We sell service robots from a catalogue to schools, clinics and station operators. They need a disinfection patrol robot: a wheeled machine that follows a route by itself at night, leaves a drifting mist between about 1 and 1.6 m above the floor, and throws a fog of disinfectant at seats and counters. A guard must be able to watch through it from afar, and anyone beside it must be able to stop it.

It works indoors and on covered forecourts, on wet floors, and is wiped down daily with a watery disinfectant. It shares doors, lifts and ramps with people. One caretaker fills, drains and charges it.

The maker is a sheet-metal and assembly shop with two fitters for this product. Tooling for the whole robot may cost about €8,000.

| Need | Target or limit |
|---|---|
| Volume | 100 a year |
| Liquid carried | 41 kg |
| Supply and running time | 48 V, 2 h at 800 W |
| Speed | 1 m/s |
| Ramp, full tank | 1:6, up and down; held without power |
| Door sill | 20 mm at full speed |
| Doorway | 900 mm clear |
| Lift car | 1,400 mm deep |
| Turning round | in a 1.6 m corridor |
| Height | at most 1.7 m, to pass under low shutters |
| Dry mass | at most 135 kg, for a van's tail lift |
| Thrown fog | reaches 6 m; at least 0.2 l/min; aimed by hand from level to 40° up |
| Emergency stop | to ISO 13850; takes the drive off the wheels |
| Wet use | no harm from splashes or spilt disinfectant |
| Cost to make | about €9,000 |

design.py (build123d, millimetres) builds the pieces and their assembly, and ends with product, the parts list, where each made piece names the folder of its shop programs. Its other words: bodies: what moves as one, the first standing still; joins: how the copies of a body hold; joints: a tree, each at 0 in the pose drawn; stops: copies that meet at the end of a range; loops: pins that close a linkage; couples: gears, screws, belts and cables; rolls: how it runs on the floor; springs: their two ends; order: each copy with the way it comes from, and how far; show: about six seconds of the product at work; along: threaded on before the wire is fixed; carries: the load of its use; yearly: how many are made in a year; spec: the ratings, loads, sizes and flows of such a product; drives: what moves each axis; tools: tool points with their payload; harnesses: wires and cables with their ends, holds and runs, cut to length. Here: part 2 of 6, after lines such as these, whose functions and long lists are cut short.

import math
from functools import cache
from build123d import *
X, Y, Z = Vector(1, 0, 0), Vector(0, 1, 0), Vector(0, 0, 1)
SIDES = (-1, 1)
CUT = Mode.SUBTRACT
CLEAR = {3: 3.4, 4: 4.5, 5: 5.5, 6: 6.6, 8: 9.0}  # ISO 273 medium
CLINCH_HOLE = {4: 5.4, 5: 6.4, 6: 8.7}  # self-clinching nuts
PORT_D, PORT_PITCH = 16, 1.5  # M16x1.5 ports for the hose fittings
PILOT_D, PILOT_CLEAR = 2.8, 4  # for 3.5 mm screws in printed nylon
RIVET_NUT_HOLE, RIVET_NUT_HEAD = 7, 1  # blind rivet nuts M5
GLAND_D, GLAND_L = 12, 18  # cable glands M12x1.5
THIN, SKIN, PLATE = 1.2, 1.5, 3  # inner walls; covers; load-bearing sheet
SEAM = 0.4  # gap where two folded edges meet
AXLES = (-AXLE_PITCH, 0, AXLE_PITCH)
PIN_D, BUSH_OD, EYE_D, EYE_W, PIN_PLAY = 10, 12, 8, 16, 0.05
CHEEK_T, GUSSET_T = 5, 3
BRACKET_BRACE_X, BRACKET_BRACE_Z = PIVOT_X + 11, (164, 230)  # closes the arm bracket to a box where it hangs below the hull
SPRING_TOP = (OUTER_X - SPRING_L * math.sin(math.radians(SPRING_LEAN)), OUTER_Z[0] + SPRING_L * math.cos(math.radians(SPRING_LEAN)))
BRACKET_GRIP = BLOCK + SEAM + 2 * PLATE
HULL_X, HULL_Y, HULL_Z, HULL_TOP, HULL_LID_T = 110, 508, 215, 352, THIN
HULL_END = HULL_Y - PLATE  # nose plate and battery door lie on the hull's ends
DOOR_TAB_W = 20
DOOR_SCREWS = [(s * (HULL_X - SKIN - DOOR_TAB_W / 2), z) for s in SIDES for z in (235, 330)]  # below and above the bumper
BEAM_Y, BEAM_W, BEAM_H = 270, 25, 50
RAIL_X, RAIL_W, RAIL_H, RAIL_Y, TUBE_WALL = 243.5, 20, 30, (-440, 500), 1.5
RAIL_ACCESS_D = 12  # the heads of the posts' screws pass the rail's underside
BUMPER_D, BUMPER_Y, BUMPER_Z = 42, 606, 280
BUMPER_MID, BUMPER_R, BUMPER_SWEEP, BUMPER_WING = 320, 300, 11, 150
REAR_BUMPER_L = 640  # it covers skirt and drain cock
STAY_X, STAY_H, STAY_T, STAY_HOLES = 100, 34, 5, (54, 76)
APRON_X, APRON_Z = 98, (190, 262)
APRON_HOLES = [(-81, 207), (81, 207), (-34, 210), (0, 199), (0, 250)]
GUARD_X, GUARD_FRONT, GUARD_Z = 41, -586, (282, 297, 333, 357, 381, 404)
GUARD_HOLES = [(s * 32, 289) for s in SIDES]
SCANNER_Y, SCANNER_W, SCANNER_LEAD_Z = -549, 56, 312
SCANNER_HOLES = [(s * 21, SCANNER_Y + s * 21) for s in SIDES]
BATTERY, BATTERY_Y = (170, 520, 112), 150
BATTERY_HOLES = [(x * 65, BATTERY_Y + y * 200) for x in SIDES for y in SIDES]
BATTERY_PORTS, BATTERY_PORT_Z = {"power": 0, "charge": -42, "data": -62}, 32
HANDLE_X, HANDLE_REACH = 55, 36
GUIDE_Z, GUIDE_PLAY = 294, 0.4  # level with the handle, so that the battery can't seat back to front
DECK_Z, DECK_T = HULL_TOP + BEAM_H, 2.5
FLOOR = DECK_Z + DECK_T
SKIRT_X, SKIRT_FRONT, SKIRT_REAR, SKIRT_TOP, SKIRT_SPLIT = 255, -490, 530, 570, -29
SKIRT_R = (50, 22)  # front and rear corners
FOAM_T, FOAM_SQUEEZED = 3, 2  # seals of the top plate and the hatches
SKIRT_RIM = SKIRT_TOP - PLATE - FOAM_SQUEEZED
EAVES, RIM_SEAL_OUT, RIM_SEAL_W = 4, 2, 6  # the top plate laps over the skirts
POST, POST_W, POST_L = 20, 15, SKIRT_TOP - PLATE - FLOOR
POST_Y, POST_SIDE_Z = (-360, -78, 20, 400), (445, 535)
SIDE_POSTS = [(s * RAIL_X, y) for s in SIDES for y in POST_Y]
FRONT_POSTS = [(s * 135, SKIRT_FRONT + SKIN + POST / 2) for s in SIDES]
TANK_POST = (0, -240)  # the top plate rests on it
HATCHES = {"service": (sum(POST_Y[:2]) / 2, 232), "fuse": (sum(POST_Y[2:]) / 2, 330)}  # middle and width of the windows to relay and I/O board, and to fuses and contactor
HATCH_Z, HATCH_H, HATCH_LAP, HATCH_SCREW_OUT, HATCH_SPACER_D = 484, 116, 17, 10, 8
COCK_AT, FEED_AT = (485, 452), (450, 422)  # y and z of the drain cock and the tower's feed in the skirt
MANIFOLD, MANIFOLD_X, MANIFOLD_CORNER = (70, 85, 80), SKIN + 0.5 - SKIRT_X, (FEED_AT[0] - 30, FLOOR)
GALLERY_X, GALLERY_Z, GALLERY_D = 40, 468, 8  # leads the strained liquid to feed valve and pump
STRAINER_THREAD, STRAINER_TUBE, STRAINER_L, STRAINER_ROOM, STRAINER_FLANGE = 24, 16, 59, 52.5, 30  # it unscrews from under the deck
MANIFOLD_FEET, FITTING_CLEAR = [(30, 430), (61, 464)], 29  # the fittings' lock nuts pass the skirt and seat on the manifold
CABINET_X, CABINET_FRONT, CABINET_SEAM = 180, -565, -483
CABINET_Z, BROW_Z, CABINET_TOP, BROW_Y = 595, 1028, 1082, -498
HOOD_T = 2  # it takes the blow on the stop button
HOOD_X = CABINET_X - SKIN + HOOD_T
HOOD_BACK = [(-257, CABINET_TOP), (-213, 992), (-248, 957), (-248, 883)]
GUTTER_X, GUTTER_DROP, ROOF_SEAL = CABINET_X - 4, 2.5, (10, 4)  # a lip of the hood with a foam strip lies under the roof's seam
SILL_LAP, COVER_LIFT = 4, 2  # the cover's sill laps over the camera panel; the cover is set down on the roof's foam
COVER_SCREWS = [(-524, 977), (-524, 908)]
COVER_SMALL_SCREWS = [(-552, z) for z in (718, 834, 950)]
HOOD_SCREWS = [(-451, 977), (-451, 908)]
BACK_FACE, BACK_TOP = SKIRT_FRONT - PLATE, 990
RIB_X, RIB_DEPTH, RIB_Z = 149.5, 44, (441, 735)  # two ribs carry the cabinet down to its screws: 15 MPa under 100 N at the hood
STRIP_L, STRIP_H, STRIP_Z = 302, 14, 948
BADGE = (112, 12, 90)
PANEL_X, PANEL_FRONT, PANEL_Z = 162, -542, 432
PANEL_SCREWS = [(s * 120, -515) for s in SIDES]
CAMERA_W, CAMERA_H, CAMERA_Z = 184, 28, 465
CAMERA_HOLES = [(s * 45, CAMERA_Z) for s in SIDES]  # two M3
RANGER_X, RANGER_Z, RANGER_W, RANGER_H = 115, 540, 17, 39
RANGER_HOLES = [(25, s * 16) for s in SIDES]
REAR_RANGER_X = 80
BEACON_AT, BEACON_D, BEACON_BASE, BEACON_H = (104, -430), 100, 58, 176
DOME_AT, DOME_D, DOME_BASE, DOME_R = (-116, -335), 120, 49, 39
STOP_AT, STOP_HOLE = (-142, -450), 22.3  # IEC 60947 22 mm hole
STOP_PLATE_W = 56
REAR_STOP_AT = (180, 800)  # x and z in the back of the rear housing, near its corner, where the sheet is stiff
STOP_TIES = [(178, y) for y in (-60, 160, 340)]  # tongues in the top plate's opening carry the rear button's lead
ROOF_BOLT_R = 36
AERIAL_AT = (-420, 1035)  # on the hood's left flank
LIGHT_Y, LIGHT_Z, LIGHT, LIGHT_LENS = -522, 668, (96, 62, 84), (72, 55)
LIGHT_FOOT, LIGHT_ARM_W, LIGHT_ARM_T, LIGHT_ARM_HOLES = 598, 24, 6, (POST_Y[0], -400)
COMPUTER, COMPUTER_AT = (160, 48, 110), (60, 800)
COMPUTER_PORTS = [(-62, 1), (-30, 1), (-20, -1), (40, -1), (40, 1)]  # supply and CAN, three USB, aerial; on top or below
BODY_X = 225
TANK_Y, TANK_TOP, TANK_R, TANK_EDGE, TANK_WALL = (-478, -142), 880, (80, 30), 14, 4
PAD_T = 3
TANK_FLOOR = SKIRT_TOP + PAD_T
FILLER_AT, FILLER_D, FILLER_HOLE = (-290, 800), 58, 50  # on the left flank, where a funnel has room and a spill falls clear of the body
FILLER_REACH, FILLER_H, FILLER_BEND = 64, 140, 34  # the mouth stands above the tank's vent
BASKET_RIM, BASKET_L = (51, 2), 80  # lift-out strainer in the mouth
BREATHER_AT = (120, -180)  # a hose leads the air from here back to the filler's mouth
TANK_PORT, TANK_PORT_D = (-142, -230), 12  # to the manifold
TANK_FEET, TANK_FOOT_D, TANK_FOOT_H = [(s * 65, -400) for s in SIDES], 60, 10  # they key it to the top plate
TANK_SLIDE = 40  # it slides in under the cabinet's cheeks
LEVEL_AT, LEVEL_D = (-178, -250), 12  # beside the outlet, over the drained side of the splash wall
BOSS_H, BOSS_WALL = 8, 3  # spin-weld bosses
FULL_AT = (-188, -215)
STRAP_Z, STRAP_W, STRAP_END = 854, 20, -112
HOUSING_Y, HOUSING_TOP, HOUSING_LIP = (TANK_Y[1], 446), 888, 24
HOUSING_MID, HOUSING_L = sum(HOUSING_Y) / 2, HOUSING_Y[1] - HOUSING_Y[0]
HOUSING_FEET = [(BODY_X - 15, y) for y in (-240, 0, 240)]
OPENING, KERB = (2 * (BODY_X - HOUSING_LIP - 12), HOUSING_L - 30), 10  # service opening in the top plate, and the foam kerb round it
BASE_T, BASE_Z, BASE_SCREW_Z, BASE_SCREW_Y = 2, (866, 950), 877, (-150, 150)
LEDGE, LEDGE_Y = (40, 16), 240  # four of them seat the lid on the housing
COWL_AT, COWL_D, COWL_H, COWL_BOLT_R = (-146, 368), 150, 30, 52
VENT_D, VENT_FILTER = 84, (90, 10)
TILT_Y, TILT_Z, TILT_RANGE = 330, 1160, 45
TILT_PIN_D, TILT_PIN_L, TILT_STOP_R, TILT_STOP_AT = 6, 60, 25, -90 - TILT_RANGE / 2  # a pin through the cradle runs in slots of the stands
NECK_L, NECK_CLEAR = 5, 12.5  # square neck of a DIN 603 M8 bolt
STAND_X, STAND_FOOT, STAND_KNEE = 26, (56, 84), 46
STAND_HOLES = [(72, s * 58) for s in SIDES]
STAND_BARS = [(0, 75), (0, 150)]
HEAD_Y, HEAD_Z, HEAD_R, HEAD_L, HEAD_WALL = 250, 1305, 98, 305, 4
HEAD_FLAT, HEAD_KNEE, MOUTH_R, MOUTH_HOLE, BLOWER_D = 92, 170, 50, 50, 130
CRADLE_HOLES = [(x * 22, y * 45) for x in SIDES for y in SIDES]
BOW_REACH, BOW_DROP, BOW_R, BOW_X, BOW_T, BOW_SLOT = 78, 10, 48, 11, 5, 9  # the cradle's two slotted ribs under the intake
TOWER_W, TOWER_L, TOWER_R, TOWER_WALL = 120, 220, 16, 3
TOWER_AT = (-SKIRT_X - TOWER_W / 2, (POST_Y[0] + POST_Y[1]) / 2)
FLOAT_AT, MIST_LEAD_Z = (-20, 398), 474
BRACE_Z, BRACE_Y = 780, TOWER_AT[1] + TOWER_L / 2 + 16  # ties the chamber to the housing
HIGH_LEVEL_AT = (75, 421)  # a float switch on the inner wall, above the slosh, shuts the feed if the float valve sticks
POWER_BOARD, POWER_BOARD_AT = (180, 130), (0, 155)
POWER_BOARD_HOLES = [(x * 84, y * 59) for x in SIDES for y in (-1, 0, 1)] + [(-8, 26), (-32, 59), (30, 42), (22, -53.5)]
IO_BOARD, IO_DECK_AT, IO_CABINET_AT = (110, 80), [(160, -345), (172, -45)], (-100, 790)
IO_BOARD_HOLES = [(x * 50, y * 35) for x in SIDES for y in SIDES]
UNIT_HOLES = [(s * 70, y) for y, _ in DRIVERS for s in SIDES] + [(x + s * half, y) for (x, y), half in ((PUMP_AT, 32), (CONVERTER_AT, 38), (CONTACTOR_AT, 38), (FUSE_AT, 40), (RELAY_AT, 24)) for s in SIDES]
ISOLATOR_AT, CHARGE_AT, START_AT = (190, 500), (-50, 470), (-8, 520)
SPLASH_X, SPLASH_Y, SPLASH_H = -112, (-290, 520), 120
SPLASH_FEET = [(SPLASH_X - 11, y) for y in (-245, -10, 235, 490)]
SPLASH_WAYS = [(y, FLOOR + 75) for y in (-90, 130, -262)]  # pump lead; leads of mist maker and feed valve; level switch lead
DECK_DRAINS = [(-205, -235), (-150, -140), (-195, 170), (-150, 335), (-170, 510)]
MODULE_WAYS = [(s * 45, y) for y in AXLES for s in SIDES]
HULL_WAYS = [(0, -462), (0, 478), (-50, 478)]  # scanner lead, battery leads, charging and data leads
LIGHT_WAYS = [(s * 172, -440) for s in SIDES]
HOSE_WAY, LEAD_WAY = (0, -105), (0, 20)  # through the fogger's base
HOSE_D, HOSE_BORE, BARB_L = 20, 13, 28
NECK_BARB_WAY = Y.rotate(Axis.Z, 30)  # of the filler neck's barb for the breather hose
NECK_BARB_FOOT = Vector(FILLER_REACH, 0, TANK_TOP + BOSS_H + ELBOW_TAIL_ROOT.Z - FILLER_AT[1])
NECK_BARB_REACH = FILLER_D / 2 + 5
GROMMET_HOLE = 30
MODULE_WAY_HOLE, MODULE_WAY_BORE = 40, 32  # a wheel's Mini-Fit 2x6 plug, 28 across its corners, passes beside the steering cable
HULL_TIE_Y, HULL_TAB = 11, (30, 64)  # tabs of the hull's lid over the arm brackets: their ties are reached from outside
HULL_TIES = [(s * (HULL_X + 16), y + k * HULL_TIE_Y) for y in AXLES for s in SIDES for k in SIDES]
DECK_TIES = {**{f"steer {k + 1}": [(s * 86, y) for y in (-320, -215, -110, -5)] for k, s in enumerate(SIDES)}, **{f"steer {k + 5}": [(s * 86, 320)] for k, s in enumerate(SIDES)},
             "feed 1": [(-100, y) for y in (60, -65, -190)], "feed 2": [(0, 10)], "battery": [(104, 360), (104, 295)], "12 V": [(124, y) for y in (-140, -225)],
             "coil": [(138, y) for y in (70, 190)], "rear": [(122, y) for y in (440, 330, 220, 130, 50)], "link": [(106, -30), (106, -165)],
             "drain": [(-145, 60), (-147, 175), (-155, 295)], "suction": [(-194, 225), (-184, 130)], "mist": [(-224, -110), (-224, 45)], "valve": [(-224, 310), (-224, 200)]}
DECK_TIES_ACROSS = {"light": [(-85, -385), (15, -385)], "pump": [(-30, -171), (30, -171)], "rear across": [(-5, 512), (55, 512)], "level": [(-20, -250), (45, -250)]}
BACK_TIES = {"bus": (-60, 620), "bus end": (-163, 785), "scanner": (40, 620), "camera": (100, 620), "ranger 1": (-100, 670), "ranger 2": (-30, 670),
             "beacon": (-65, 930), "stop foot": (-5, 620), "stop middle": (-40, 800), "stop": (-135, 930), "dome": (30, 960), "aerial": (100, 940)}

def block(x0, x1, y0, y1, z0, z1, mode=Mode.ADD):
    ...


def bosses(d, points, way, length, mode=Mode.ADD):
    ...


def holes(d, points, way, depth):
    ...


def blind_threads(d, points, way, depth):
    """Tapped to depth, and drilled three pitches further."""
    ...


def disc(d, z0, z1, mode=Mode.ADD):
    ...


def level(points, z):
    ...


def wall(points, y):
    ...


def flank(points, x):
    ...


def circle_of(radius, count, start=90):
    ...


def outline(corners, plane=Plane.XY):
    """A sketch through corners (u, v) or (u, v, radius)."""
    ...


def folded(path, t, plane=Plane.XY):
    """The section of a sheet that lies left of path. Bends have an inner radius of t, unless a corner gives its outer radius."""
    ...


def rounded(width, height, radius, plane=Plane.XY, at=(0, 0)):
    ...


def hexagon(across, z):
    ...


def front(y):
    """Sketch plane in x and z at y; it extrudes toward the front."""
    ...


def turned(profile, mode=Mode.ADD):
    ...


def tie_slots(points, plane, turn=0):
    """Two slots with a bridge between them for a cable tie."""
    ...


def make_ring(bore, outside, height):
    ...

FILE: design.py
def make_bracket_brace():
    """Its cut corners clear the bracket's bends, and drain the box."""
    (low, high), x = BRACKET_BRACE_Z, HULL_X + PLATE
    with BuildPart() as brace:
        extrude(folded([(x, low), (BRACKET_BRACE_X, low), (BRACKET_BRACE_X, high), (x, high)], SKIN, Plane.XZ), BRACKET_GRIP / 2 - PLATE, both=True)
        chamfer(brace.edges().filter_by(Axis.Z).group_by(Axis.X)[0], PLATE + 1)
    return brace.part


def make_spring_gusset():
    """Lying flat: x from the robot's centre line, y up from the floor."""
    x, z = SPRING_TOP
    with BuildPart() as gusset:
        extrude(outline([(HULL_X, HULL_Z + 4), (x - 50, z - 11, 20), (x + 12, z - 11, 9), (x + 12, z + 8, 9), (HULL_X, HULL_TOP - 2)]), GUSSET_T / 2, both=True)
        extrude(outline([(HULL_X + 11, HULL_Z + 34, 3), (x - 38, z + 7, 5), (HULL_X + 11, HULL_TOP - 22, 4)]), GUSSET_T, both=True, mode=CUT)
        holes(EYE_D + 0.2, [(x, z, -GUSSET_T)], Z, 2 * GUSSET_T)
    return gusset.part


# ======== Frame
def make_hull():
    with BuildPart() as hull:
        rim = HULL_TOP - HULL_LID_T
        extrude(folded([(-HULL_X, rim), (-HULL_X, HULL_Z), (HULL_X, HULL_Z), (HULL_X, rim)], SKIN, Plane.XZ), HULL_END, both=True)
        holes(7, level(BATTERY_HOLES, HULL_Z), Z, SKIN)
        holes(8, level(HULL_WAYS[:2], HULL_Z), Z, SKIN)  # drains
    return hull.part


def make_battery_guide():
    """Lying flat against the hull's wall: a lead-in at the door, and a hook that stops the battery over its screw holes."""
    side, edge, stop, mouth = HULL_X - SKIN, BATTERY[0] / 2 + GUIDE_PLAY, BATTERY_Y - BATTERY[1] / 2, HULL_END - 12
    with BuildPart() as guide:
        extrude(outline([(side, mouth), (edge + 8, mouth, 2), (edge, mouth - 45, 20), (edge, stop), (HANDLE_X - 10, stop, 3), (HANDLE_X - 10, stop - 10, 3), (side, stop - 30)]), SKIN / 2, both=True)
        with BuildSketch():
            with Locations((side, (stop + mouth - 30) / 2)):
                with GridLocations(0, 145, 1, 4):
                    RectangleRounded(28, 115, 6)
        extrude(amount=SKIN, both=True, mode=CUT)
    return guide.part


def make_hull_lid():
    with BuildPart() as lid:
        block(-HULL_X, HULL_X, -HULL_END, HULL_END, -HULL_LID_T, 0)
        for y in AXLES:
            extrude(rounded(2 * (HULL_X + HULL_TAB[0]), HULL_TAB[1], 6, at=(0, y)), -HULL_LID_T)
        holes(GROMMET_HOLE, level(HULL_WAYS, 0), -Z, HULL_LID_T)
        extrude(tie_slots(HULL_TIES, Plane.XY, 90), -HULL_LID_T, mode=CUT)
    return lid.part


def end_plate(nose):
    """Drawn at the front of the hull; the rear one is the battery's door."""
    with BuildPart() as plate:
        extrude(rounded(2 * HULL_X, HULL_TOP - HULL_Z, 2, front(-HULL_END), (0, (HULL_Z + HULL_TOP) / 2)), PLATE)
        holes(CLINCH_HOLE[6], [(s * x, -HULL_Y, BUMPER_Z) for s in SIDES for x in STAY_HOLES], Y, PLATE)
        if nose:
            extrude(rounded(2 * APRON_X - 12, APRON_Z[1] - APRON_Z[0] - 2, 3, front(-HULL_END), (0, sum(APRON_Z) / 2)), PLATE)
            holes(CLINCH_HOLE[4], wall(APRON_HOLES + GUARD_HOLES, -HULL_Y), Y, PLATE)
            holes(24, [(0, -HULL_Y, SCANNER_LEAD_Z)], Y, PLATE)
        else:
            holes(5.8, wall(DOOR_SCREWS, -HULL_Y), Y, PLATE)
    return plate.part


def make_nose_plate():
    return end_plate(True)


def make_battery_door():
    return end_plate(False)


def make_door_tab():
    """Flush with the hull's rear end at y = 0, heights from the floor."""
    with BuildPart() as tab:
        block(-DOOR_TAB_W / 2, DOOR_TAB_W / 2, -PLATE, 0, HULL_Z + 8, HULL_TOP - 10)
        holes(CLINCH_HOLE[5], [(0, 0, z) for _, z in DOOR_SCREWS[:2]], -Y, PLATE)
    return tab.part


def make_cross_beam():
    with BuildPart() as beam:
        extrude(rounded(BEAM_W, BEAM_H, 3, Plane.YZ), RAIL_X - RAIL_W / 2, both=True)
        extrude(rounded(BEAM_W - 2 * TUBE_WALL, BEAM_H - 2 * TUBE_WALL, 1.5, Plane.YZ), RAIL_X, both=True, mode=CUT)
    return beam.part


def make_side_rail():
    with BuildPart() as rail:
        extrude(rounded(RAIL_W, RAIL_H, 3, front(RAIL_Y[1])), RAIL_Y[1] - RAIL_Y[0])
        extrude(rounded(RAIL_W - 2 * TUBE_WALL, RAIL_H - 2 * TUBE_WALL, 1.5, front(RAIL_Y[1])), RAIL_Y[1] - RAIL_Y[0], mode=CUT)
        holes(7, [(0, y, RAIL_H / 2) for y in POST_Y], -Z, TUBE_WALL)
        holes(RAIL_ACCESS_D, [(0, y, -RAIL_H / 2) for y in POST_Y], Z, TUBE_WALL)
    return rail.part


def bumper_path():
    """The middle of the front bumper's tube, from end to end."""
    sweep_back = Vector(math.cos(math.radians(BUMPER_SWEEP)), math.sin(math.radians(BUMPER_SWEEP)))
    lead = BUMPER_R * math.tan(math.radians(BUMPER_SWEEP / 2))
    knee = Vector(BUMPER_MID / 2 + lead, 0)
    tip = knee + sweep_back * (lead + BUMPER_WING)
    return [Vector(-tip.X, tip.Y), -knee, knee, tip]


def make_front_bumper():
    points = bumper_path()
    with BuildPart() as tube:
        with BuildLine():
            FilletPolyline(*points, radius=BUMPER_R)
        with BuildSketch(Plane(points[0], z_dir=points[1] - points[0])):
            Circle(BUMPER_D / 2)
            Circle(BUMPER_D / 2 - TUBE_WALL, mode=CUT)
        sweep()
    return tube.part


def make_rear_bumper():
    return make_ring(BUMPER_D - 2 * TUBE_WALL, BUMPER_D, REAR_BUMPER_L)


def make_bumper_stay():
    """From the end plate's face at y = 0 forward to the tube."""
    reach = BUMPER_Y - HULL_Y
    with BuildPart() as stay:
        extrude(folded([(STAY_X, 17 - reach), (STAY_X, 0, 2.5 * STAY_T), (STAY_HOLES[0] - 11, 0)], STAY_T), STAY_H / 2, both=True)
        holes(BUMPER_D, [(0, -reach, 0)], X, STAY_X)
        holes(CLEAR[6], [(x, 0, 0) for x in STAY_HOLES], -Y, STAY_T)
    return stay.part


def make_apron():
    with BuildPart() as apron:
        extrude(rounded(2 * APRON_X, APRON_Z[1] - APRON_Z[0], 3, front(-HULL_Y), (0, sum(APRON_Z) / 2)), SKIN)
        holes(CLEAR[4], wall(APRON_HOLES, -HULL_Y), -Y, SKIN)
    return apron.part


def make_scanner_guard():
    foot, floor, sill, brow, roof, top = GUARD_Z
    with BuildPart() as guard:
        for z0, z1 in ((floor, sill), (brow, roof)):
            extrude(outline([(-GUARD_X, -HULL_Y), (-GUARD_X, GUARD_FRONT, 4), (GUARD_X, GUARD_FRONT, 4), (GUARD_X, -HULL_Y)], Plane.XY.offset(z0)), z1 - z0)
        block(-GUARD_X, GUARD_X, -HULL_Y - 4, -HULL_Y, foot, top)
        block(-GUARD_X, GUARD_X, -HULL_Y - 16, -HULL_Y, sill, brow)
        block(3 - GUARD_X, GUARD_X - 3, GUARD_FRONT + 3, -HULL_Y - 4, floor + 3, roof - 3, CUT)
        block(-SCANNER_W / 2 - 2, SCANNER_W / 2 + 2, -HULL_Y - 4, -HULL_Y, floor + 3, brow, CUT)
        holes(CLEAR[4], wall(GUARD_HOLES, -HULL_Y), -Y, 4)
        holes(CLEAR[3], level(SCANNER_HOLES, floor), Z, 3)
    return guard.part


def make_scanner():
    with BuildPart() as scanner:
        extrude(rounded(SCANNER_W, SCANNER_W, 6), 30)
        turned([(0, 30), (27, 30), (26, 55, 3), (0, 55)])
        holes(3, [(x, y - SCANNER_Y, 0) for x, y in SCANNER_HOLES], Z, 7)
    return scanner.part


def make_battery():
    back, grip_z = BATTERY[1] / 2, GUIDE_Z - HULL_Z - SKIN
    with BuildPart() as battery:
        extrude(rounded(BATTERY[0], BATTERY[2], 6, Plane.XZ, (0, BATTERY[2] / 2)), back, both=True)
        holes(6, [(x, y - BATTERY_Y, 0) for x, y in BATTERY_HOLES], Z, 10)
        for x, half in zip(BATTERY_PORTS.values(), (20, 7, 6)):  # SB50, Mini-Fit and Micro-Fit sockets
            block(x - half, x + half, back, back + 3, BATTERY_PORT_Z - 10, BATTERY_PORT_Z + 10)
        bow = [(HANDLE_X, back), (HANDLE_X, back + HANDLE_REACH), (-HANDLE_X, back + HANDLE_REACH), (-HANDLE_X, back)]
        extrude(folded(bow, 5, Plane.XY.offset(grip_z)), 9, both=True)
    return battery.part


# ======== Skirt and decks
def deck_outline(z, inset=SKIN + 0.5):
    x, y0, y1 = SKIRT_X - inset, SKIRT_FRONT + inset, SKIRT_REAR - inset
    return outline([(-x, y0, SKIRT_R[0] - inset), (x, y0, SKIRT_R[0] - inset), (x, y1, SKIRT_R[1] - inset), (-x, y1, SKIRT_R[1] - inset)], Plane.XY.offset(z))


def shifted(points, by):
    return [(x + by[0], y + by[1]) for x, y in points]


def make_deck():
    with BuildPart() as deck:
        extrude(deck_outline(DECK_Z), DECK_T)
        holes(CLEAR[6], level([*SIDE_POSTS, *FRONT_POSTS, TANK_POST], DECK_Z), Z, DECK_T)
        holes(GROMMET_HOLE, level(HULL_WAYS + LIGHT_WAYS, DECK_Z), Z, DECK_T)
        holes(MODULE_WAY_HOLE, level(MODULE_WAYS, DECK_Z), Z, DECK_T)
        holes(CLINCH_HOLE[4], level(UNIT_HOLES + SPLASH_FEET, DECK_Z), Z, DECK_T)
        holes(5.8, level(shifted(MANIFOLD_FEET, (MANIFOLD_X, 0)), DECK_Z), Z, DECK_T)
        holes(STRAINER_FLANGE + 3, [(MANIFOLD_X + GALLERY_X, COCK_AT[0], DECK_Z)], Z, DECK_T)
        holes(10, level(DECK_DRAINS, DECK_Z), Z, DECK_T)
        holes(3, level(shifted(POWER_BOARD_HOLES, POWER_BOARD_AT) + [p for at in IO_DECK_AT for p in shifted(IO_BOARD_HOLES, at)], DECK_Z), Z, DECK_T)
        for lanes, turn in ((DECK_TIES, 0), (DECK_TIES_ACROSS, 90)):
            extrude(tie_slots([p for row in lanes.values() for p in row], Plane.XY.offset(DECK_Z), turn), DECK_T, mode=CUT)
        with BuildSketch(Plane.XY.offset(DECK_Z)):  # cooling air comes in over the hull
            with Locations((0, -204)):
                with GridLocations(14, 0, 9, 1):
                    SlotOverall(44, 6, rotation=90)
        extrude(amount=DECK_T, mode=CUT)
    return deck.part


def make_splash_wall():
    """Parts pump, hoses and manifold from the electrics; its foot is bedded in sealant."""
    with BuildPart() as splash:
        extrude(folded([(SPLASH_X - 18, FLOOR), (SPLASH_X, FLOOR), (SPLASH_X, FLOOR + SPLASH_H)], THIN, front(SPLASH_Y[1])), SPLASH_Y[1] - SPLASH_Y[0])
        fillet(splash.edges().filter_by(Axis.X).group_by(Axis.Z)[-1], 10)
        holes(5, level(SPLASH_FEET, FLOOR), Z, THIN)
        holes(GROMMET_HOLE, flank(SPLASH_WAYS, SPLASH_X), -X, THIN)
    return splash.part


def tank_openings(z):
    """For the tank's feet, and for its level switch and outlet."""
    (x0, y0), (x1, y1) = LEVEL_AT, TANK_PORT
    with BuildSketch(Plane.XY.offset(z)) as sketch:
        with Locations(*TANK_FEET):
            Circle(TANK_FOOT_D / 2 + 3)
        with Locations(((x0 + x1) / 2, (y0 + y1 + TANK_SLIDE) / 2)):
            RectangleRounded(x1 - x0 + 36, y1 - y0 + TANK_SLIDE + 36, 17)
    return sketch.sketch


def service_opening(z, margin=0):
    return rounded(OPENING[0] + 2 * margin, OPENING[1] + 2 * margin, 20 + margin, Plane.XY.offset(z), (0, HOUSING_MID))


def cut_eaves(gap):
    """Where cabinet and tower stand against the skirt."""
    block(-PANEL_X - 1, PANEL_X + 1, SKIRT_FRONT - EAVES, SKIRT_FRONT + gap, FLOOR, SKIRT_TOP, CUT)
    block(-SKIRT_X - EAVES, gap - SKIRT_X, TOWER_AT[1] - TOWER_L / 2, TOWER_AT[1] + TOWER_L / 2, FLOOR, SKIRT_TOP, CUT)


def make_top_plate():
    with BuildPart() as plate:
        under = SKIRT_TOP - PLATE
        extrude(deck_outline(under, -EAVES), PLATE)
        cut_eaves(SEAM)
        extrude(service_opening(under), PLATE, mode=CUT)
        for x, y in STOP_TIES:
            extrude(rounded(30, 16, 4, Plane.XY.offset(under), (x + 5, y)), PLATE)
        extrude(tie_slots(STOP_TIES, Plane.XY.offset(under)), PLATE, mode=CUT)
        holes(CLEAR[6], level(SIDE_POSTS + FRONT_POSTS, under), Z, PLATE)
        holes(CLINCH_HOLE[6], [(s * RAIL_X, LIGHT_ARM_HOLES[1], under) for s in SIDES], Z, PLATE)
        holes(CLINCH_HOLE[4], [(s * x, HOUSING_MID + y, under) for s in SIDES for x, y in HOUSING_FEET], Z, PLATE)
        extrude(tank_openings(under), PLATE, mode=CUT)
    return plate.part


def make_rim_seal():
    """Stuck under the top plate and notched at the posts; the skirts' edges press into it."""
    low = SKIRT_TOP - PLATE - FOAM_T
    with BuildPart() as seal:
        extrude(deck_outline(low, -RIM_SEAL_OUT), FOAM_T)
        extrude(deck_outline(low, RIM_SEAL_W - RIM_SEAL_OUT), FOAM_T, mode=CUT)
        cut_eaves(0)
        for posts, size in ((SIDE_POSTS, (POST, POST_W)), (FRONT_POSTS, (POST_W, POST))):
            with Locations(*level(posts, low)):
                Box(*size, 2 * FOAM_T, mode=CUT)
    return seal.part


def make_tank_pad():
    """Closed-cell foam under the tank's flat floor; it keeps what is spilt on the top plate from the openings."""
    with BuildPart() as pad:
        extrude(tank_outline(SKIRT_TOP, TANK_EDGE - 4), PAD_T)
        extrude(tank_openings(SKIRT_TOP), PAD_T, mode=CUT)
    return pad.part


def make_opening_kerb():
    with BuildPart() as kerb:
        extrude(service_opening(SKIRT_TOP, KERB), KERB)
        extrude(service_opening(SKIRT_TOP), KERB, mode=CUT)
    return kerb.part


def make_post():
    with BuildPart() as post:
        block(-POST / 2, POST / 2, -POST_W / 2, POST_W / 2, 0, POST_L)
        blind_threads(6, [(0, 0, 0)], Z, 16)
        blind_threads(6, [(0, 0, POST_L)], -Z, 16)
        holes(6, [(-POST / 2, 0, z - FLOOR) for z in POST_SIDE_Z], X, POST)
    return post.part


def hatch_outline(which, x, margin=0):
    y, width = HATCHES[which]
    return rounded(width + 2 * margin, HATCH_H + 2 * margin, 10, Plane.YZ.offset(x), (y, HATCH_Z))


def hatch_screws(*names):
    return [(y + k * width / 3, HATCH_Z + s * (HATCH_H / 2 + HATCH_SCREW_OUT)) for y, width in map(HATCHES.get, names) for k in (-1.5, -0.5, 0.5, 1.5) for s in SIDES]


def hatch_window(which):
    extrude(hatch_outline(which, SKIRT_X), -SKIN, mode=CUT)
    holes(CLINCH_HOLE[4], flank(hatch_screws(which), SKIRT_X), -X, SKIN)


def make_front_skirt():
    with BuildPart() as skirt:
        end = SKIRT_SPLIT - SEAM
        extrude(folded([(-SKIRT_X, end), (-SKIRT_X, SKIRT_FRONT, SKIRT_R[0]), (SKIRT_X, SKIRT_FRONT, SKIRT_R[0]), (SKIRT_X, end)], SKIN, Plane.XY.offset(DECK_Z)), SKIRT_RIM - DECK_Z)
        holes(7, [(-SKIRT_X, y, z) for y in POST_Y[:2] for z in POST_SIDE_Z], X, 2 * SKIRT_X)
        holes(7, [(x, SKIRT_FRONT, z) for x, _ in FRONT_POSTS for z in POST_SIDE_Z], Y, SKIN)
        extrude(rounded(220, 112, 12, front(SKIRT_FRONT), (0, 502)), -SKIN, mode=CUT)  # cable way to the cabinet
        hatch_window("service")
        holes(24, flank(shifted([(0, MIST_LEAD_Z), HIGH_LEVEL_AT], (TOWER_AT[1], 0)), -SKIRT_X), X, SKIN)
    return skirt.part


def make_hatch(which):
    with BuildPart() as hatch:
        extrude(hatch_outline(which, SKIRT_X + FOAM_SQUEEZED, HATCH_LAP), SKIN)
        holes(5, flank(hatch_screws(which), SKIRT_X + FOAM_SQUEEZED), X, SKIN)
    return hatch.part


def make_hatch_gasket(which):
    """Stuck on its hatch; spacers in its holes set the squeeze."""
    face = SKIRT_X + FOAM_SQUEEZED
    with BuildPart() as gasket:
        extrude(hatch_outline(which, face, HATCH_LAP), -FOAM_T)
        extrude(hatch_outline(which, face), -FOAM_T, mode=CUT)
        holes(HATCH_SPACER_D, flank(hatch_screws(which), face), -X, FOAM_T)
    return gasket.part


def ranger_windows(x, y):
    """Windows and screw holes for two range sensors in a skin that runs back from y."""
    for s in SIDES:
        extrude(rounded(RANGER_W, RANGER_H, 1, front(y), (s * x, RANGER_Z)), -SKIN, mode=CUT)
        holes(CLEAR[3], [(s * (x + u), y, RANGER_Z + v) for u, v in RANGER_HOLES], Y, SKIN)


def make_rear_skirt():
    with BuildPart() as skirt:
        end = SKIRT_SPLIT + SEAM
        extrude(folded([(SKIRT_X, end), (SKIRT_X, SKIRT_REAR, SKIRT_R[1]), (-SKIRT_X, SKIRT_REAR, SKIRT_R[1]), (-SKIRT_X, end)], SKIN, Plane.XY.offset(DECK_Z)), SKIRT_RIM - DECK_Z)
        holes(7, [(-SKIRT_X, y, z) for y in POST_Y[2:] for z in POST_SIDE_Z], X, 2 * SKIRT_X)
        holes(FITTING_CLEAR, flank([COCK_AT, FEED_AT], -SKIRT_X), X, SKIN)
        holes(22.5, wall([ISOLATOR_AT], SKIRT_REAR), -Y, SKIN)
        holes(PORT_D + 0.4, wall([CHARGE_AT], SKIRT_REAR), -Y, SKIN)
        holes(STOP_HOLE, flank([START_AT], SKIRT_X), -X, SKIN)
        hatch_window("fuse")
        ranger_windows(REAR_RANGER_X, SKIRT_REAR - SKIN)
    return skirt.part


# ======== Cabinet
def make_cabinet_back():
    """Carries the computer, an I/O board and the depth camera, and walls them off from the tank."""
    with BuildPart() as back:
        foot, half = PANEL_Z + SKIN, CABINET_X - SKIN - PLATE
        extrude(folded([(PANEL_FRONT + 14, foot), (SKIRT_FRONT, foot), (SKIRT_FRONT, BACK_TOP)], PLATE, Plane.YZ), PANEL_X - 6, both=True)
        block(-half, half, BACK_FACE, SKIRT_FRONT, CABINET_Z + 2, BACK_TOP)
        extrude(rounded(160, 58, 12, front(SKIRT_FRONT), (0, 524)), PLATE, mode=CUT)
        holes(CLEAR[6], [(x, BACK_FACE, z) for x, _ in FRONT_POSTS for z in POST_SIDE_Z], Y, PLATE)
        holes(CLEAR[3], wall(CAMERA_HOLES, BACK_FACE), Y, PLATE)
        holes(3, wall(shifted(IO_BOARD_HOLES, IO_CABINET_AT), BACK_FACE), Y, PLATE)
        holes(CLINCH_HOLE[4], wall(shifted(computer_holes(), COMPUTER_AT), BACK_FACE), Y, PLATE)
        holes(CLINCH_HOLE[4], level(PANEL_SCREWS, foot), Z, PLATE)
        extrude(tie_slots(list(BACK_TIES.values()), front(SKIRT_FRONT)), PLATE, mode=CUT)
    return back.part


def make_cabinet_rib():
    (foot, top), edge = RIB_Z, BACK_FACE - RIB_DEPTH
    with BuildPart() as rib:
        extrude(outline([(BACK_FACE, foot), (BACK_FACE - 20, foot, 4), (edge, POST_SIDE_Z[1] - 25, 10), (edge, CABINET_Z + 25, 10), (BACK_FACE - 8, top, 4), (BACK_FACE, top)], Plane.YZ), PLATE / 2, both=True)
    return rib.part


def make_cabinet_cheek():
    with BuildPart() as cheek:
        nose, tail = CABINET_FRONT + 5, HOOD_SCREWS[0][0] + 12
        extrude(outline([(nose, CABINET_Z + 2 * COVER_LIFT, 4), (CABINET_SEAM, CABINET_Z + 2 * COVER_LIFT, 3), (CABINET_SEAM, 899, 5), (tail, 899, 5), (tail, BACK_TOP, 5), (nose, BACK_TOP, 4)], Plane.YZ), PLATE / 2, both=True)
        holes(CLINCH_HOLE[5], flank(COVER_SCREWS + HOOD_SCREWS, -PLATE), X, 2 * PLATE)
        holes(3, flank(COVER_SMALL_SCREWS, -PLATE), X, 2 * PLATE)
    return cheek.part


def make_front_cover():
    """Its corner seams, like the hood's, are closed from inside with seam sealer."""
    with BuildPart() as cover:
        inner, bend_start, bend_end = CABINET_X - SKIN, CABINET_Z + 6, BROW_Z - 5
        extrude(folded([(CABINET_SEAM, CABINET_TOP), (BROW_Y, CABINET_TOP), (CABINET_FRONT, BROW_Z), (CABINET_FRONT, CABINET_Z), (BACK_FACE - SEAM, CABINET_Z)], SKIN, Plane.YZ), inner - SEAM, both=True)
        block(SILL_LAP - PANEL_X, PANEL_X - SILL_LAP, PANEL_FRONT + SILL_LAP, BACK_FACE, CABINET_Z, bend_start, CUT)
        relief(Vector(CABINET_FRONT + 6, CABINET_Z), X, inner - 3, 8)
        for s in SIDES:
            block(s * (inner - 3), s * CABINET_X, CABINET_FRONT, CABINET_FRONT + 5, CABINET_Z, BROW_Z - 2, CUT)
        slope = Vector(BROW_Y - CABINET_FRONT, CABINET_TOP - BROW_Z).normalized()
        relief(Vector(CABINET_FRONT, BROW_Z) + slope * 6, slope, inner - 3, 14)
        extrude(folded([(-CABINET_X, CABINET_SEAM), (-CABINET_X, CABINET_FRONT), (CABINET_X, CABINET_FRONT), (CABINET_X, CABINET_SEAM)], SKIN, Plane.XY.offset(bend_start)), bend_end - bend_start)
        for s in SIDES:
            block(s * inner, s * CABINET_X, CABINET_FRONT + 6, CABINET_SEAM, CABINET_Z, bend_start)
        start = Vector(CABINET_FRONT, BROW_Z) + slope * 7
        for x in (-CABINET_X, inner):
            extrude(outline([(start.X, bend_end), (CABINET_SEAM, bend_end), (CABINET_SEAM, CABINET_TOP), (BROW_Y, CABINET_TOP), (start.X, start.Y)], Plane.YZ.offset(x)), SKIN)
        extrude(rounded(STRIP_L + 0.6, STRIP_H + 0.6, 3, front(CABINET_FRONT), (0, STRIP_Z)), -SKIN, mode=CUT)
        holes(5.8, flank(COVER_SCREWS, -CABINET_X), X, 2 * CABINET_X)
        holes(3.8, flank(COVER_SMALL_SCREWS, -CABINET_X), X, 2 * CABINET_X)
    return cover.part


def relief(point, way, x, length):
    """Corner reliefs outside x on both sides of a section in y and z: square to the sheet at point, and back from there by length."""
    across = Z.cross(way) * 12
    corners = [point + across, point - across, point - across - way * length, point + across - way * length]
    for start in (-x - 10, x):
        extrude(outline([(c.X, c.Y) for c in corners], Plane.YZ.offset(start)), 10, mode=CUT)

def make_hood():
    with BuildPart() as hood:
        inner, edge, bend_end, hem = HOOD_X - HOOD_T, CABINET_SEAM + 2 * SEAM, HOOD_BACK[0][0] - 6, HOOD_BACK[-1][1]
        extrude(folded([*HOOD_BACK[::-1], (bend_end, CABINET_TOP)], HOOD_T, Plane.YZ), inner - SEAM, both=True)
        slope = (Vector(*HOOD_BACK[1]) - Vector(*HOOD_BACK[0])).normalized()
        start = Vector(*HOOD_BACK[0]) + slope * 6
        relief(start, slope, inner - 3, 14)
        extrude(folded([(HOOD_X, hem), (HOOD_X, CABINET_TOP), (-HOOD_X, CABINET_TOP), (-HOOD_X, hem)], HOOD_T, front(bend_end)), bend_end - edge)
        for x in (-HOOD_X, inner):
            extrude(outline([(bend_end, hem), (bend_end, start.Y), (start.X, start.Y), *HOOD_BACK[1:]], Plane.YZ.offset(x)), HOOD_T)
        holes(5.8, flank(HOOD_SCREWS, -HOOD_X), X, 2 * HOOD_X)
        holes(STOP_HOLE, level([STOP_AT], CABINET_TOP), -Z, HOOD_T)
        holes(24, level([BEACON_AT, DOME_AT], CABINET_TOP), -Z, HOOD_T)
        holes(CLEAR[4], level(roof_bolts(), CABINET_TOP), -Z, HOOD_T)
        holes(GLAND_D + 0.3, flank([AERIAL_AT], HOOD_X), -X, HOOD_T)
    return hood.part


def make_roof_gutter():
    """About the roof's seam, at the hood's underside."""
    with BuildPart() as gutter:
        extrude(folded([(16.5, 0), (9, 0), (0, -GUTTER_DROP), (-11, -GUTTER_DROP)], SKIN, Plane.YZ), GUTTER_X, both=True)
    return gutter.part


def make_roof_seal():
    width, height = ROOF_SEAL
    with BuildPart() as seal:
        block(-GUTTER_X, GUTTER_X, 2 - width, 2, -GUTTER_DROP, height - GUTTER_DROP)
    return seal.part


def roof_bolts():
    return [p for at in (BEACON_AT, DOME_AT) for p in shifted(circle_of(ROOF_BOLT_R, 3), at)]


def make_camera_panel():
    with BuildPart() as panel:
        inner, edge, bend_end = PANEL_X - SKIN, SKIRT_FRONT - SEAM, PANEL_Z + 6
        extrude(folded([(PANEL_FRONT, bend_end), (PANEL_FRONT, PANEL_Z), (edge, PANEL_Z)], SKIN, Plane.YZ), inner - SEAM, both=True)
        relief(Vector(PANEL_FRONT + 6, PANEL_Z), X, inner - 3, 8)
        extrude(folded([(-PANEL_X, edge), (-PANEL_X, PANEL_FRONT), (PANEL_X, PANEL_FRONT), (PANEL_X, edge)], SKIN, Plane.XY.offset(bend_end)), CABINET_Z - SEAM - bend_end)
        for s in SIDES:
            block(s * inner, s * PANEL_X, PANEL_FRONT + 6, edge, PANEL_Z, bend_end)
        with BuildSketch(front(PANEL_FRONT)):
            with Locations((0, CAMERA_Z)):
                SlotOverall(CAMERA_W, CAMERA_H)
        extrude(amount=-SKIN, mode=CUT)
        ranger_windows(RANGER_X, PANEL_FRONT)
        holes(5, level(PANEL_SCREWS, PANEL_Z), Z, SKIN)
    return panel.part


def make_badge():
    with BuildPart() as badge:
        extrude(rounded(BADGE[0], BADGE[2], 4), BADGE[1])
    return badge.part


def make_led_strip():
    """z points out through the cover, whose inner face is z = 0."""
    with BuildPart() as strip:
        extrude(rounded(STRIP_L + 16, STRIP_H + 12, 2), -7)
        extrude(rounded(STRIP_L, STRIP_H, 3), SKIN + 0.5)
        bosses(9, [((k - 8.5) * 16.5, 0, 0) for k in range(18)], Z, SKIN + 1.5)
    return strip.part


def make_depth_camera():
    """z points forward from its back."""
    depth = BACK_FACE - PANEL_FRONT - SKIN - 0.5
    with BuildPart() as camera:
        with BuildSketch():
            SlotOverall(CAMERA_W + 4, CAMERA_H + 4)
        extrude(amount=depth)
        holes(13, [(x, 0, depth) for x in (-50, -18, 10, 42)], -Z, 2)
        holes(3, [(x, 0, 0) for x, _ in CAMERA_HOLES], Z, 7)
    return camera.part


def make_range_sensor():
    """z points out through the panel, whose inner face is z = 0."""
    with BuildPart() as sensor:
        block(-11, 30, -22, 22, -6, 0)
        block(-RANGER_W / 2 + 0.5, RANGER_W / 2 - 0.5, -RANGER_H / 2 + 0.5, RANGER_H / 2 - 0.5, -14, SKIN - 0.5)
        holes(10, [(0, s * 10, SKIN) for s in SIDES], -Z, 1.5)
        holes(3, level(RANGER_HOLES, 0), -Z, 6)
    return sensor.part


def make_beacon_base():
    with BuildPart() as base:
        turned([(0, 0), (BEACON_D / 2 - 2, 0), (BEACON_D / 2 - 1, BEACON_BASE), (22, BEACON_BASE), (22, BEACON_BASE + 75), (0, BEACON_BASE + 75)])
        bosses(60, [(0, 0, BEACON_BASE + 24 + 21 * k) for k in range(3)], Z, 7)  # tiers of LEDs
        holes(4, level(circle_of(ROOF_BOLT_R, 3), 0), Z, 10)
    return base.part


def make_beacon_lens():
    r = BEACON_D / 2
    with BuildPart() as lens:
        turned([(r - 4, BEACON_BASE), (r + 1, BEACON_BASE), (r + 1, BEACON_BASE + 14), (r - 1, BEACON_BASE + 16), (r - 2, BEACON_H, 10), (0, BEACON_H), (0, BEACON_H - 2), (r - 4, BEACON_H - 2, 8)])
    return lens.part


def make_dome_base():
    with BuildPart() as base:
        r = DOME_D / 2
        turned([(0, 0), (r - 1, 0), (r - 1, 31), (r, 32), (r, 37, 3), (DOME_R + 5, DOME_BASE), (0, DOME_BASE)])
        bosses(7, [(0, 0, 9)], -X.rotate(Axis.Z, -25), r + 3)  # locking screw
        holes(4, level(circle_of(ROOF_BOLT_R, 3), 0), Z, 10)
    return base.part


def make_dome():
    with BuildPart() as dome:
        Sphere(DOME_R, arc_size1=0, align=(Align.CENTER, Align.CENTER, Align.MIN))
    return dome.part


def make_stop_plate():
    """It spreads the blow on a stop button over the sheet behind it, and is bedded there in sealant."""
    with BuildPart() as plate:
        extrude(rounded(STOP_PLATE_W, STOP_PLATE_W, 5), PLATE)
        disc(STOP_HOLE, 0, PLATE, CUT)
    return plate.part


def make_stop_body():
    """The collar seats on the panel at z = 0."""
    with BuildPart() as body:
        turned([(0, -13), (11, -13), (11, 0), (14.5, 0), (14.5, 8, 1), (0, 8)])
        block(-7, 7, -8, 8, -42, -13)  # two NC contacts
    return body.part


def make_stop_head():
    with BuildPart() as head:
        turned([(0, 8), (9, 8), (9, 13), (20, 13, 1.5), (20, 28, 9), (0, 29)])
    return head.part


def make_start_button():
    with BuildPart() as button:
        turned([(0, -30), (9, -30), (9, -13), (11, -13), (11, 0), (13, 0), (12, 2), (8, 2), (8, 1.5), (0, 1.5)])
    return button.part


def make_aerial():
    with BuildPart() as aerial:
        turned([(0, -10), (GLAND_D / 2, -10), (GLAND_D / 2, 0), (24, 0), (23, 16, 7), (0, 16)])
    return aerial.part


def make_panel_nut(d, across):
    with BuildPart() as nut:
        extrude(hexagon(across, 0), 5)
        disc(d, 0, 5, CUT)
    return nut.part


def computer_holes():
    return [(x * (COMPUTER[0] / 2 + 8), y * 35) for x in SIDES for y in SIDES]


def make_computer():
    """z stands off the cabinet's back."""
    width, depth, height = COMPUTER
    with BuildPart() as computer:
        block(-width / 2 - 15, width / 2 + 15, -45, 45, 0, PLATE)
        block(-width / 2, width / 2, -height / 2, height / 2, 0, depth)
        with Locations((0, 0, depth)):
            with GridLocations(12, 0, 12, 1):
                Box(7, height, 16, mode=CUT)
        for x, s in COMPUTER_PORTS:
            block(x - 9, x + 9, s * height / 2, s * (height / 2 + 1.5), 15, 25)
        holes(CLEAR[4], level(computer_holes(), 0), Z, PLATE)
    return computer.part


def make_light_arm():
    with BuildPart() as arm:
        under = LIGHT_FOOT - LIGHT_ARM_T
        extrude(folded([(LIGHT_Y - 14, under), (LIGHT_Y + 50, under), (LIGHT_ARM_HOLES[1] - 30, SKIRT_TOP), (LIGHT_ARM_HOLES[0] + 16, SKIRT_TOP)], LIGHT_ARM_T, Plane.YZ), LIGHT_ARM_W / 2, both=True)
        holes(CLEAR[6], [(0, y, SKIRT_TOP) for y in LIGHT_ARM_HOLES], Z, LIGHT_ARM_T)
        holes(CLEAR[8], [(0, LIGHT_Y, under)], Z, LIGHT_ARM_T)
    return arm.part


def make_work_light():
    """It stands on its foot at z = 0, on an M8 stud, and shines toward -y."""
    width, depth, height = LIGHT
    mid = LIGHT_Z - LIGHT_FOOT
    with BuildPart() as light:
        extrude(outline([(-depth / 2, mid - height / 2), (depth / 2, mid - height / 2, 30), (depth / 2, mid + height / 2, 30), (-depth / 2, mid + height / 2)], Plane.YZ), width / 2, both=True)
        extrude(rounded(width, height, 13, Plane.XZ, (0, mid)), depth, both=True, mode=Mode.INTERSECT)
        with Locations((0, depth / 2, mid)):
            with GridLocations(9, 0, 8, 1):
                Box(5, 36, height, mode=CUT)  # cooling fins
        extrude(rounded(*LIGHT_LENS, 5, front(-depth / 2), (0, mid)), -5, mode=CUT)
        bosses(5, [(x * 22, -depth / 2, mid + z * 35) for x in SIDES for z in SIDES], -Y, 1.5)  # bezel screws
        extrude(outline([(-16, 0), (16, 0), (24, mid - height / 2 + 2), (-24, mid - height / 2 + 2)], front(10)), 24)
        bosses(13, [(-26, -2, 16)], X, 52)  # swivel bolt
        disc(8, -20, 0)
    return light.part


def make_light_lens():
    with BuildPart() as lens:
        extrude(rounded(*LIGHT_LENS, 5), 4)
        with Locations((0, 0, 3)):
            with GridLocations(22.5, 25, 3, 2):
                Cone(4, 10.5, 2, mode=CUT)
    return lens.part


# ======== Tank and rear housing
def tank_foot(inset):
    r = TANK_FOOT_D / 2 - inset
    with BuildPart() as foot:
        turned([(0, -TANK_FOOT_H), (r - 1, -TANK_FOOT_H, 5 - inset), (r, 0, 3 + inset), (r + 12, 0), (r + 12, 1), (0, 1)])
    return foot.part


def tank_outline(z, inset):
    x, y0, y1 = BODY_X - inset, TANK_Y[0] + inset, TANK_Y[1] - inset
    return outline([(-x, y0, TANK_R[0] - inset), (x, y0, TANK_R[0] - inset), (x, y1, TANK_R[1] - inset), (-x, y1, TANK_R[1] - inset)], Plane.XY.offset(z))


def tank_body(inset):
    """The tank's skin, or with inset the room inside it."""
    with BuildPart() as body:
        extrude(tank_outline(TANK_FLOOR + inset, inset), TANK_TOP - TANK_FLOOR - 2 * inset)
        fillet(body.edges().group_by(Axis.Z)[0] + body.edges().group_by(Axis.Z)[-1], TANK_EDGE - inset)
        foot = tank_foot(inset)
        with Locations(*level(TANK_FEET, TANK_FLOOR + inset)):
            add(foot)
    return body.part


def tank_holes():
    """Diameter, mouth and way in."""
    return [(FILLER_HOLE, (BODY_X, *FILLER_AT), -X), (TANK_PORT_D, (*TANK_PORT, TANK_FLOOR), Z), (PORT_D + 2 * BOSS_WALL, (*BREATHER_AT, TANK_TOP), -Z),
            (LEVEL_D + 2 * BOSS_WALL, (*LEVEL_AT, TANK_FLOOR), Z), (LEVEL_D + 2 * BOSS_WALL, (*FULL_AT, TANK_TOP), -Z)]


def make_tank():
    with BuildPart() as tank:
        add(tank_body(0))
        add(tank_body(TANK_WALL), mode=CUT)
        for d, mouth, way in tank_holes():
            holes(d, [mouth], way, TANK_WALL)
    return tank.part


def make_filler_neck():
    """An elbow: x runs out of the tank's wall, and the mouth opens upward."""
    bore, knee = FILLER_HOLE - 4, FILLER_REACH - FILLER_BEND
    with BuildPart() as neck:
        with BuildSketch(Plane.YZ.offset(knee)):
            Circle(FILLER_D / 2)
            Circle(bore / 2, mode=CUT)
        revolve(axis=Axis((knee, 0, FILLER_BEND), -Y), revolution_arc=90)
        for d, start, end in ((FILLER_HOLE, -TANK_WALL, 0), (FILLER_D + 14, 0, 4), (FILLER_D, 4, knee)):
            bosses(d, [(start, 0, 0)], X, end - start)
        bosses(FILLER_D, [(FILLER_REACH, 0, FILLER_BEND)], Z, FILLER_H - FILLER_BEND)
        bosses(HOSE_D, [NECK_BARB_FOOT], NECK_BARB_WAY, NECK_BARB_REACH)
        bosses(HOSE_BORE, [NECK_BARB_FOOT], NECK_BARB_WAY, NECK_BARB_REACH + BARB_L)
        holes(8, [NECK_BARB_FOOT], NECK_BARB_WAY, NECK_BARB_REACH + BARB_L)
        holes(BASKET_RIM[0], [(FILLER_REACH, 0, FILLER_H)], -Z, BASKET_RIM[1])
        holes(bore, [(knee, 0, 0)], -X, knee + TANK_WALL)
        holes(bore, [(FILLER_REACH, 0, FILLER_BEND)], Z, FILLER_H - FILLER_BEND)
    return neck.part


def make_filler_basket():
    """The mesh in its windows is left off"""
    (rim, lip), r = BASKET_RIM, FILLER_HOLE / 2 - 3
    with BuildPart() as basket:
        turned([(0, -BASKET_L), (r - 3, -BASKET_L), (r, -lip), (rim / 2 - 0.3, -lip), (rim / 2 - 0.3, 0), (r - 1.5, 0), (r - 4.5, 1.5 - BASKET_L), (0, 1.5 - BASKET_L)])
        with Locations((0, 0, -BASKET_L / 2)):
            with PolarLocations(r, 6):
                Box(16, 14, BASKET_L - 16, mode=CUT)
    return basket.part


def make_filler_cap():
    with BuildPart() as cap:
        turned([(FILLER_D / 2, -16), (FILLER_D / 2 + 4, -16), (FILLER_D / 2 + 4, 4, 2), (1, 4), (1, 0), (FILLER_D / 2, 0)])
        bosses(5, level(circle_of(FILLER_D / 2 + 4, 12), -16), Z, 17)
    return cap.part


def make_tank_outlet():
    """z points away from the tank's wall."""
    with BuildPart() as outlet:
        turned([(4, -TANK_WALL), (TANK_PORT_D / 2, -TANK_WALL), (TANK_PORT_D / 2, 0), (14, 0), (14, 4), (HOSE_BORE / 2, 5), (HOSE_BORE / 2, 5 + BARB_L), (4, 5 + BARB_L)])
    return outlet.part


def make_tank_boss(thread):
    bore, spigot = thread / 2, thread / 2 + BOSS_WALL
    with BuildPart() as boss:
        turned([(bore, -TANK_WALL), (spigot, -TANK_WALL), (spigot, 0), (spigot + 5, 0), (spigot + 5, 3), (spigot + 2, 4), (spigot + 2, BOSS_H), (bore, BOSS_H)])
    return boss.part


def make_level_switch():
    with BuildPart() as switch:
        extrude(hexagon(19, 0), 8)
        turned([(0, -26), (4, -22), (4, -10), (LEVEL_D / 2, -10), (LEVEL_D / 2, 16), (0, 16)])
    return switch.part


def make_tank_strap():
    with BuildPart() as strap:
        x, y, r = BODY_X + 1.2, TANK_Y[0] - 1.2, TANK_R[0] + 1.2
        extrude(folded([(-x, STRAP_END + 12), (-x, y, r), (x, y, r), (x, STRAP_END + 12)], 1.2, Plane.XY.offset(STRAP_Z)), STRAP_W / 2, both=True)
        extrude(rounded(44, 34, 5, Plane.YZ.offset(-x), (STRAP_END - 58, STRAP_Z)), -14)  # cam buckle
        holes(CLEAR[4], [(-x, STRAP_END, STRAP_Z)], X, 2 * x)
    return strap.part


def brace_screws():
    return [(BRACE_Y, z) for _, z in angle_bolts(BRACE_Z)[:2]]


def housing_nuts(side):
    own = [(STRAP_END, STRAP_Z), *(brace_screws() if side < 0 else [])]
    return [(y, BASE_SCREW_Z) for y in BASE_SCREW_Y] + [(side * (y - HOUSING_MID), z) for y, z in own]


def housing_half(side):
    """About the housing's middle, heights from the floor."""
    with BuildPart() as half:
        y, bend_end = HOUSING_L / 2, SKIRT_TOP + 6
        extrude(folded([(0, -y), (BODY_X, -y), (BODY_X, y), (0, y)], THIN, Plane.XY.offset(bend_end)), HOUSING_TOP - bend_end)
        extrude(folded([(BODY_X - HOUSING_LIP, SKIRT_TOP), (BODY_X, SKIRT_TOP), (BODY_X, bend_end)], THIN, Plane.XZ), y - 5, both=True)
        for s in SIDES:
            block(0, BODY_X - 6, s * (y - THIN), s * y, SKIRT_TOP + SEAM, bend_end)
        holes(5, level(HOUSING_FEET, SKIRT_TOP), Z, THIN)
        holes(CLINCH_HOLE[4], flank(housing_nuts(side), BODY_X), -X, THIN)
        if side > 0:
            holes(STOP_HOLE, [(REAR_STOP_AT[0], y, REAR_STOP_AT[1])], -Y, THIN)
    return half.part


def make_left_housing_half():
    return housing_half(1)


def make_right_housing_half():
    return housing_half(-1)


def make_fogger_base():
    """The black lid of the rear housing, about its middle."""
    with BuildPart() as base:
        x, y, (hem, top) = BODY_X + BASE_T, HOUSING_L / 2 + BASE_T + SEAM, BASE_Z
        extrude(folded([(y, hem), (y, top), (-y, top), (-y, TANK_TOP + 1)], BASE_T, Plane.YZ), BODY_X - SEAM, both=True)
        for s in SIDES:
            block(s * (x - 5), s * x, -y, y, top - 6, top, CUT)
        extrude(folded([(x, hem), (x, top), (-x, top), (-x, hem)], BASE_T, Plane.XZ), y - 6, both=True)
        for s in SIDES:
            block(s * BODY_X, s * x, -y, y, hem, top - 6)
        holes(5, [(-x, at, BASE_SCREW_Z) for at in BASE_SCREW_Y], X, 2 * x)
        with Locations((0, -HOUSING_MID, top)):
            holes(GROMMET_HOLE, level([HOSE_WAY], 0), -Z, BASE_T)
            holes(GLAND_D + 0.3, level([LEAD_WAY], 0), -Z, BASE_T)
            holes(VENT_D, level([COWL_AT], 0), -Z, BASE_T)
            holes(PILOT_CLEAR, level(shifted(circle_of(COWL_BOLT_R, 3), COWL_AT), 0), -Z, BASE_T)
            holes(CLEAR[4], [(s * u, TILT_Y + v, 0) for s in SIDES for u, v in STAND_HOLES], -Z, BASE_T)
    return base.part


def make_lid_ledge():
    with BuildPart() as ledge:
        extrude(rounded(*LEDGE, 2, Plane.YZ, (0, LEDGE[1] / 2)), PLATE / 2, both=True)
    return ledge.part


def make_vent_cowl():
    """Its inner collar stands on the lid in sealant, and holds the filter over the vent."""
    r, collar, lip = COWL_D / 2, VENT_FILTER[0] / 2, VENT_FILTER[1]
    with BuildPart() as cowl:
        turned([(r - 2.5, 5), (r, 5), (r, COWL_H, 20), (0, COWL_H), (0, COWL_H - 2.5), (r - 2.5, COWL_H - 2.5, 17.5)])
        bosses(11, level(circle_of(COWL_BOLT_R, 3), 0), Z, COWL_H - 1.5)
        turned([(collar, 0), (collar + 3, 0), (collar + 3, lip + 4), (collar - 4, lip + 4), (collar - 4, lip), (collar, lip)])
        holes(PILOT_D, level(circle_of(COWL_BOLT_R, 3), 0), Z, 14)
    return cowl.part


def make_vent_filter():
    with BuildPart() as pad:
        disc(VENT_FILTER[0], 0, VENT_FILTER[1])
    return pad.part


# ======== Fogger: in the head, z runs toward the nozzle and y up
def make_fogger_stand():
    """From the base's top, under the tilt axis."""
    rise = TILT_Z - BASE_Z[1]
    with BuildPart() as stand:
        extrude(folded([(STAND_X, STAND_KNEE + 16), (STAND_X, STAND_KNEE), (STAND_FOOT[0], 0), (STAND_FOOT[1], 0)], PLATE, Plane.XZ), 72, both=True)
        extrude(outline([(-52, STAND_KNEE + 16), (52, STAND_KNEE + 16), (44, rise - 45, 20), (16, rise + 20, 14), (-16, rise + 20, 14), (-44, rise - 45, 20)], Plane.YZ.offset(STAND_X)), PLATE)
        extrude(rounded(8.7, 8.7, 0.4, Plane.YZ.offset(STAND_X), (0, rise)), PLATE, mode=CUT)  # for the neck of a DIN 603 M8 bolt
        with BuildSketch(Plane.YZ.offset(STAND_X)):
            SlotArc(Edge.make_circle(TILT_STOP_R, Plane((0, rise, 0)), TILT_STOP_AT + 1, TILT_STOP_AT + TILT_RANGE - 1), TILT_PIN_D + 1)
        extrude(amount=PLATE, mode=CUT)
        holes(CLEAR[6], flank(STAND_BARS, STAND_X), X, PLATE)
        holes(5, level(STAND_HOLES, 0), Z, PLATE)
    return stand.part


def make_fogger_cradle():
    """About the tilt axis."""
    seat = HEAD_Z - HEAD_FLAT - RIVET_NUT_HEAD - TILT_Z
    with BuildPart() as cradle:
        extrude(outline([(-24, -31, 14), (24, -31, 14), (36, seat - 5), (-36, seat - 5)], Plane.YZ), STAND_X - 2, both=True)
        extrude(rounded(62, 108, 9, Plane.XY.offset(seat)), -5)
        with BuildSketch(Plane.YZ.offset(BOW_X), Plane.YZ.offset(-BOW_X - BOW_T)):
            add(outline([(0, -BOW_DROP), (0, seat), (-BOW_REACH, seat), (-BOW_REACH, -BOW_DROP, BOW_R)]))
            SlotArc(Edge.make_circle(BOW_R - BOW_SLOT - 2, Plane((BOW_R - BOW_REACH, BOW_R - BOW_DROP, 0)), 180, 225), BOW_SLOT, mode=CUT)
        extrude(amount=BOW_T)
        for s in SIDES:
            holes(NECK_CLEAR, [(s * (STAND_X - 2), 0, 0)], -s * X, 1.5)
        holes(TILT_PIN_D + 0.2, flank(circle_of(TILT_STOP_R, 1, TILT_STOP_AT), -STAND_X), X, 2 * STAND_X)
        holes(8.4, [(-STAND_X, 0, 0)], X, 2 * STAND_X)
        for at, half in (((0, 0), 2.9), (circle_of(TILT_STOP_R, 1, TILT_STOP_AT)[0], 2.1)):  # a pointed roof prints without support
            extrude(outline(shifted([(0, 0), (-half, -half), (0, -2 * half), (half, -half)], at), Plane.YZ), STAND_X, both=True, mode=CUT)
        holes(6, level(CRADLE_HOLES, seat), -Z, 5)
    return cradle.part


def make_tilt_bolt():
    with BuildPart() as bolt:
        turned([(0, -70), (4, -70), (4, 0), (10, 0), (8, 3), (3, 4.6), (0, 4.6)])
        block(-4, 4, -4, 4, -NECK_L, 0)
    return bolt.part


def make_star_knob():
    with BuildPart() as knob:
        turned([(4, 0), (7, 0), (7, 13), (20, 15), (20, 26, 4), (0, 26), (0, 14), (4, 14)])
        holes(12, level(circle_of(22, 7), 10), Z, 20)
    return knob.part


def barrel_body(inset):
    """The barrel's skin, or with inset the room inside it; flats above and below seat the fittings and the cradle."""
    taper = math.atan((HEAD_R - MOUTH_R) / (HEAD_L - HEAD_KNEE))
    r, knee, mouth = HEAD_R - inset, HEAD_KNEE - inset * math.tan(taper / 2), MOUTH_R - inset * math.tan(math.pi / 4 - taper / 2)
    with BuildPart() as body:
        turned([(0, inset), (r, inset, 9 - inset), (r, knee, 160 - inset), (mouth, HEAD_L - inset, 9 - inset), (0, HEAD_L - inset)])
        block(-HEAD_L, HEAD_L, inset - HEAD_FLAT, HEAD_FLAT - inset, 0, HEAD_L, Mode.INTERSECT)
    return body.part
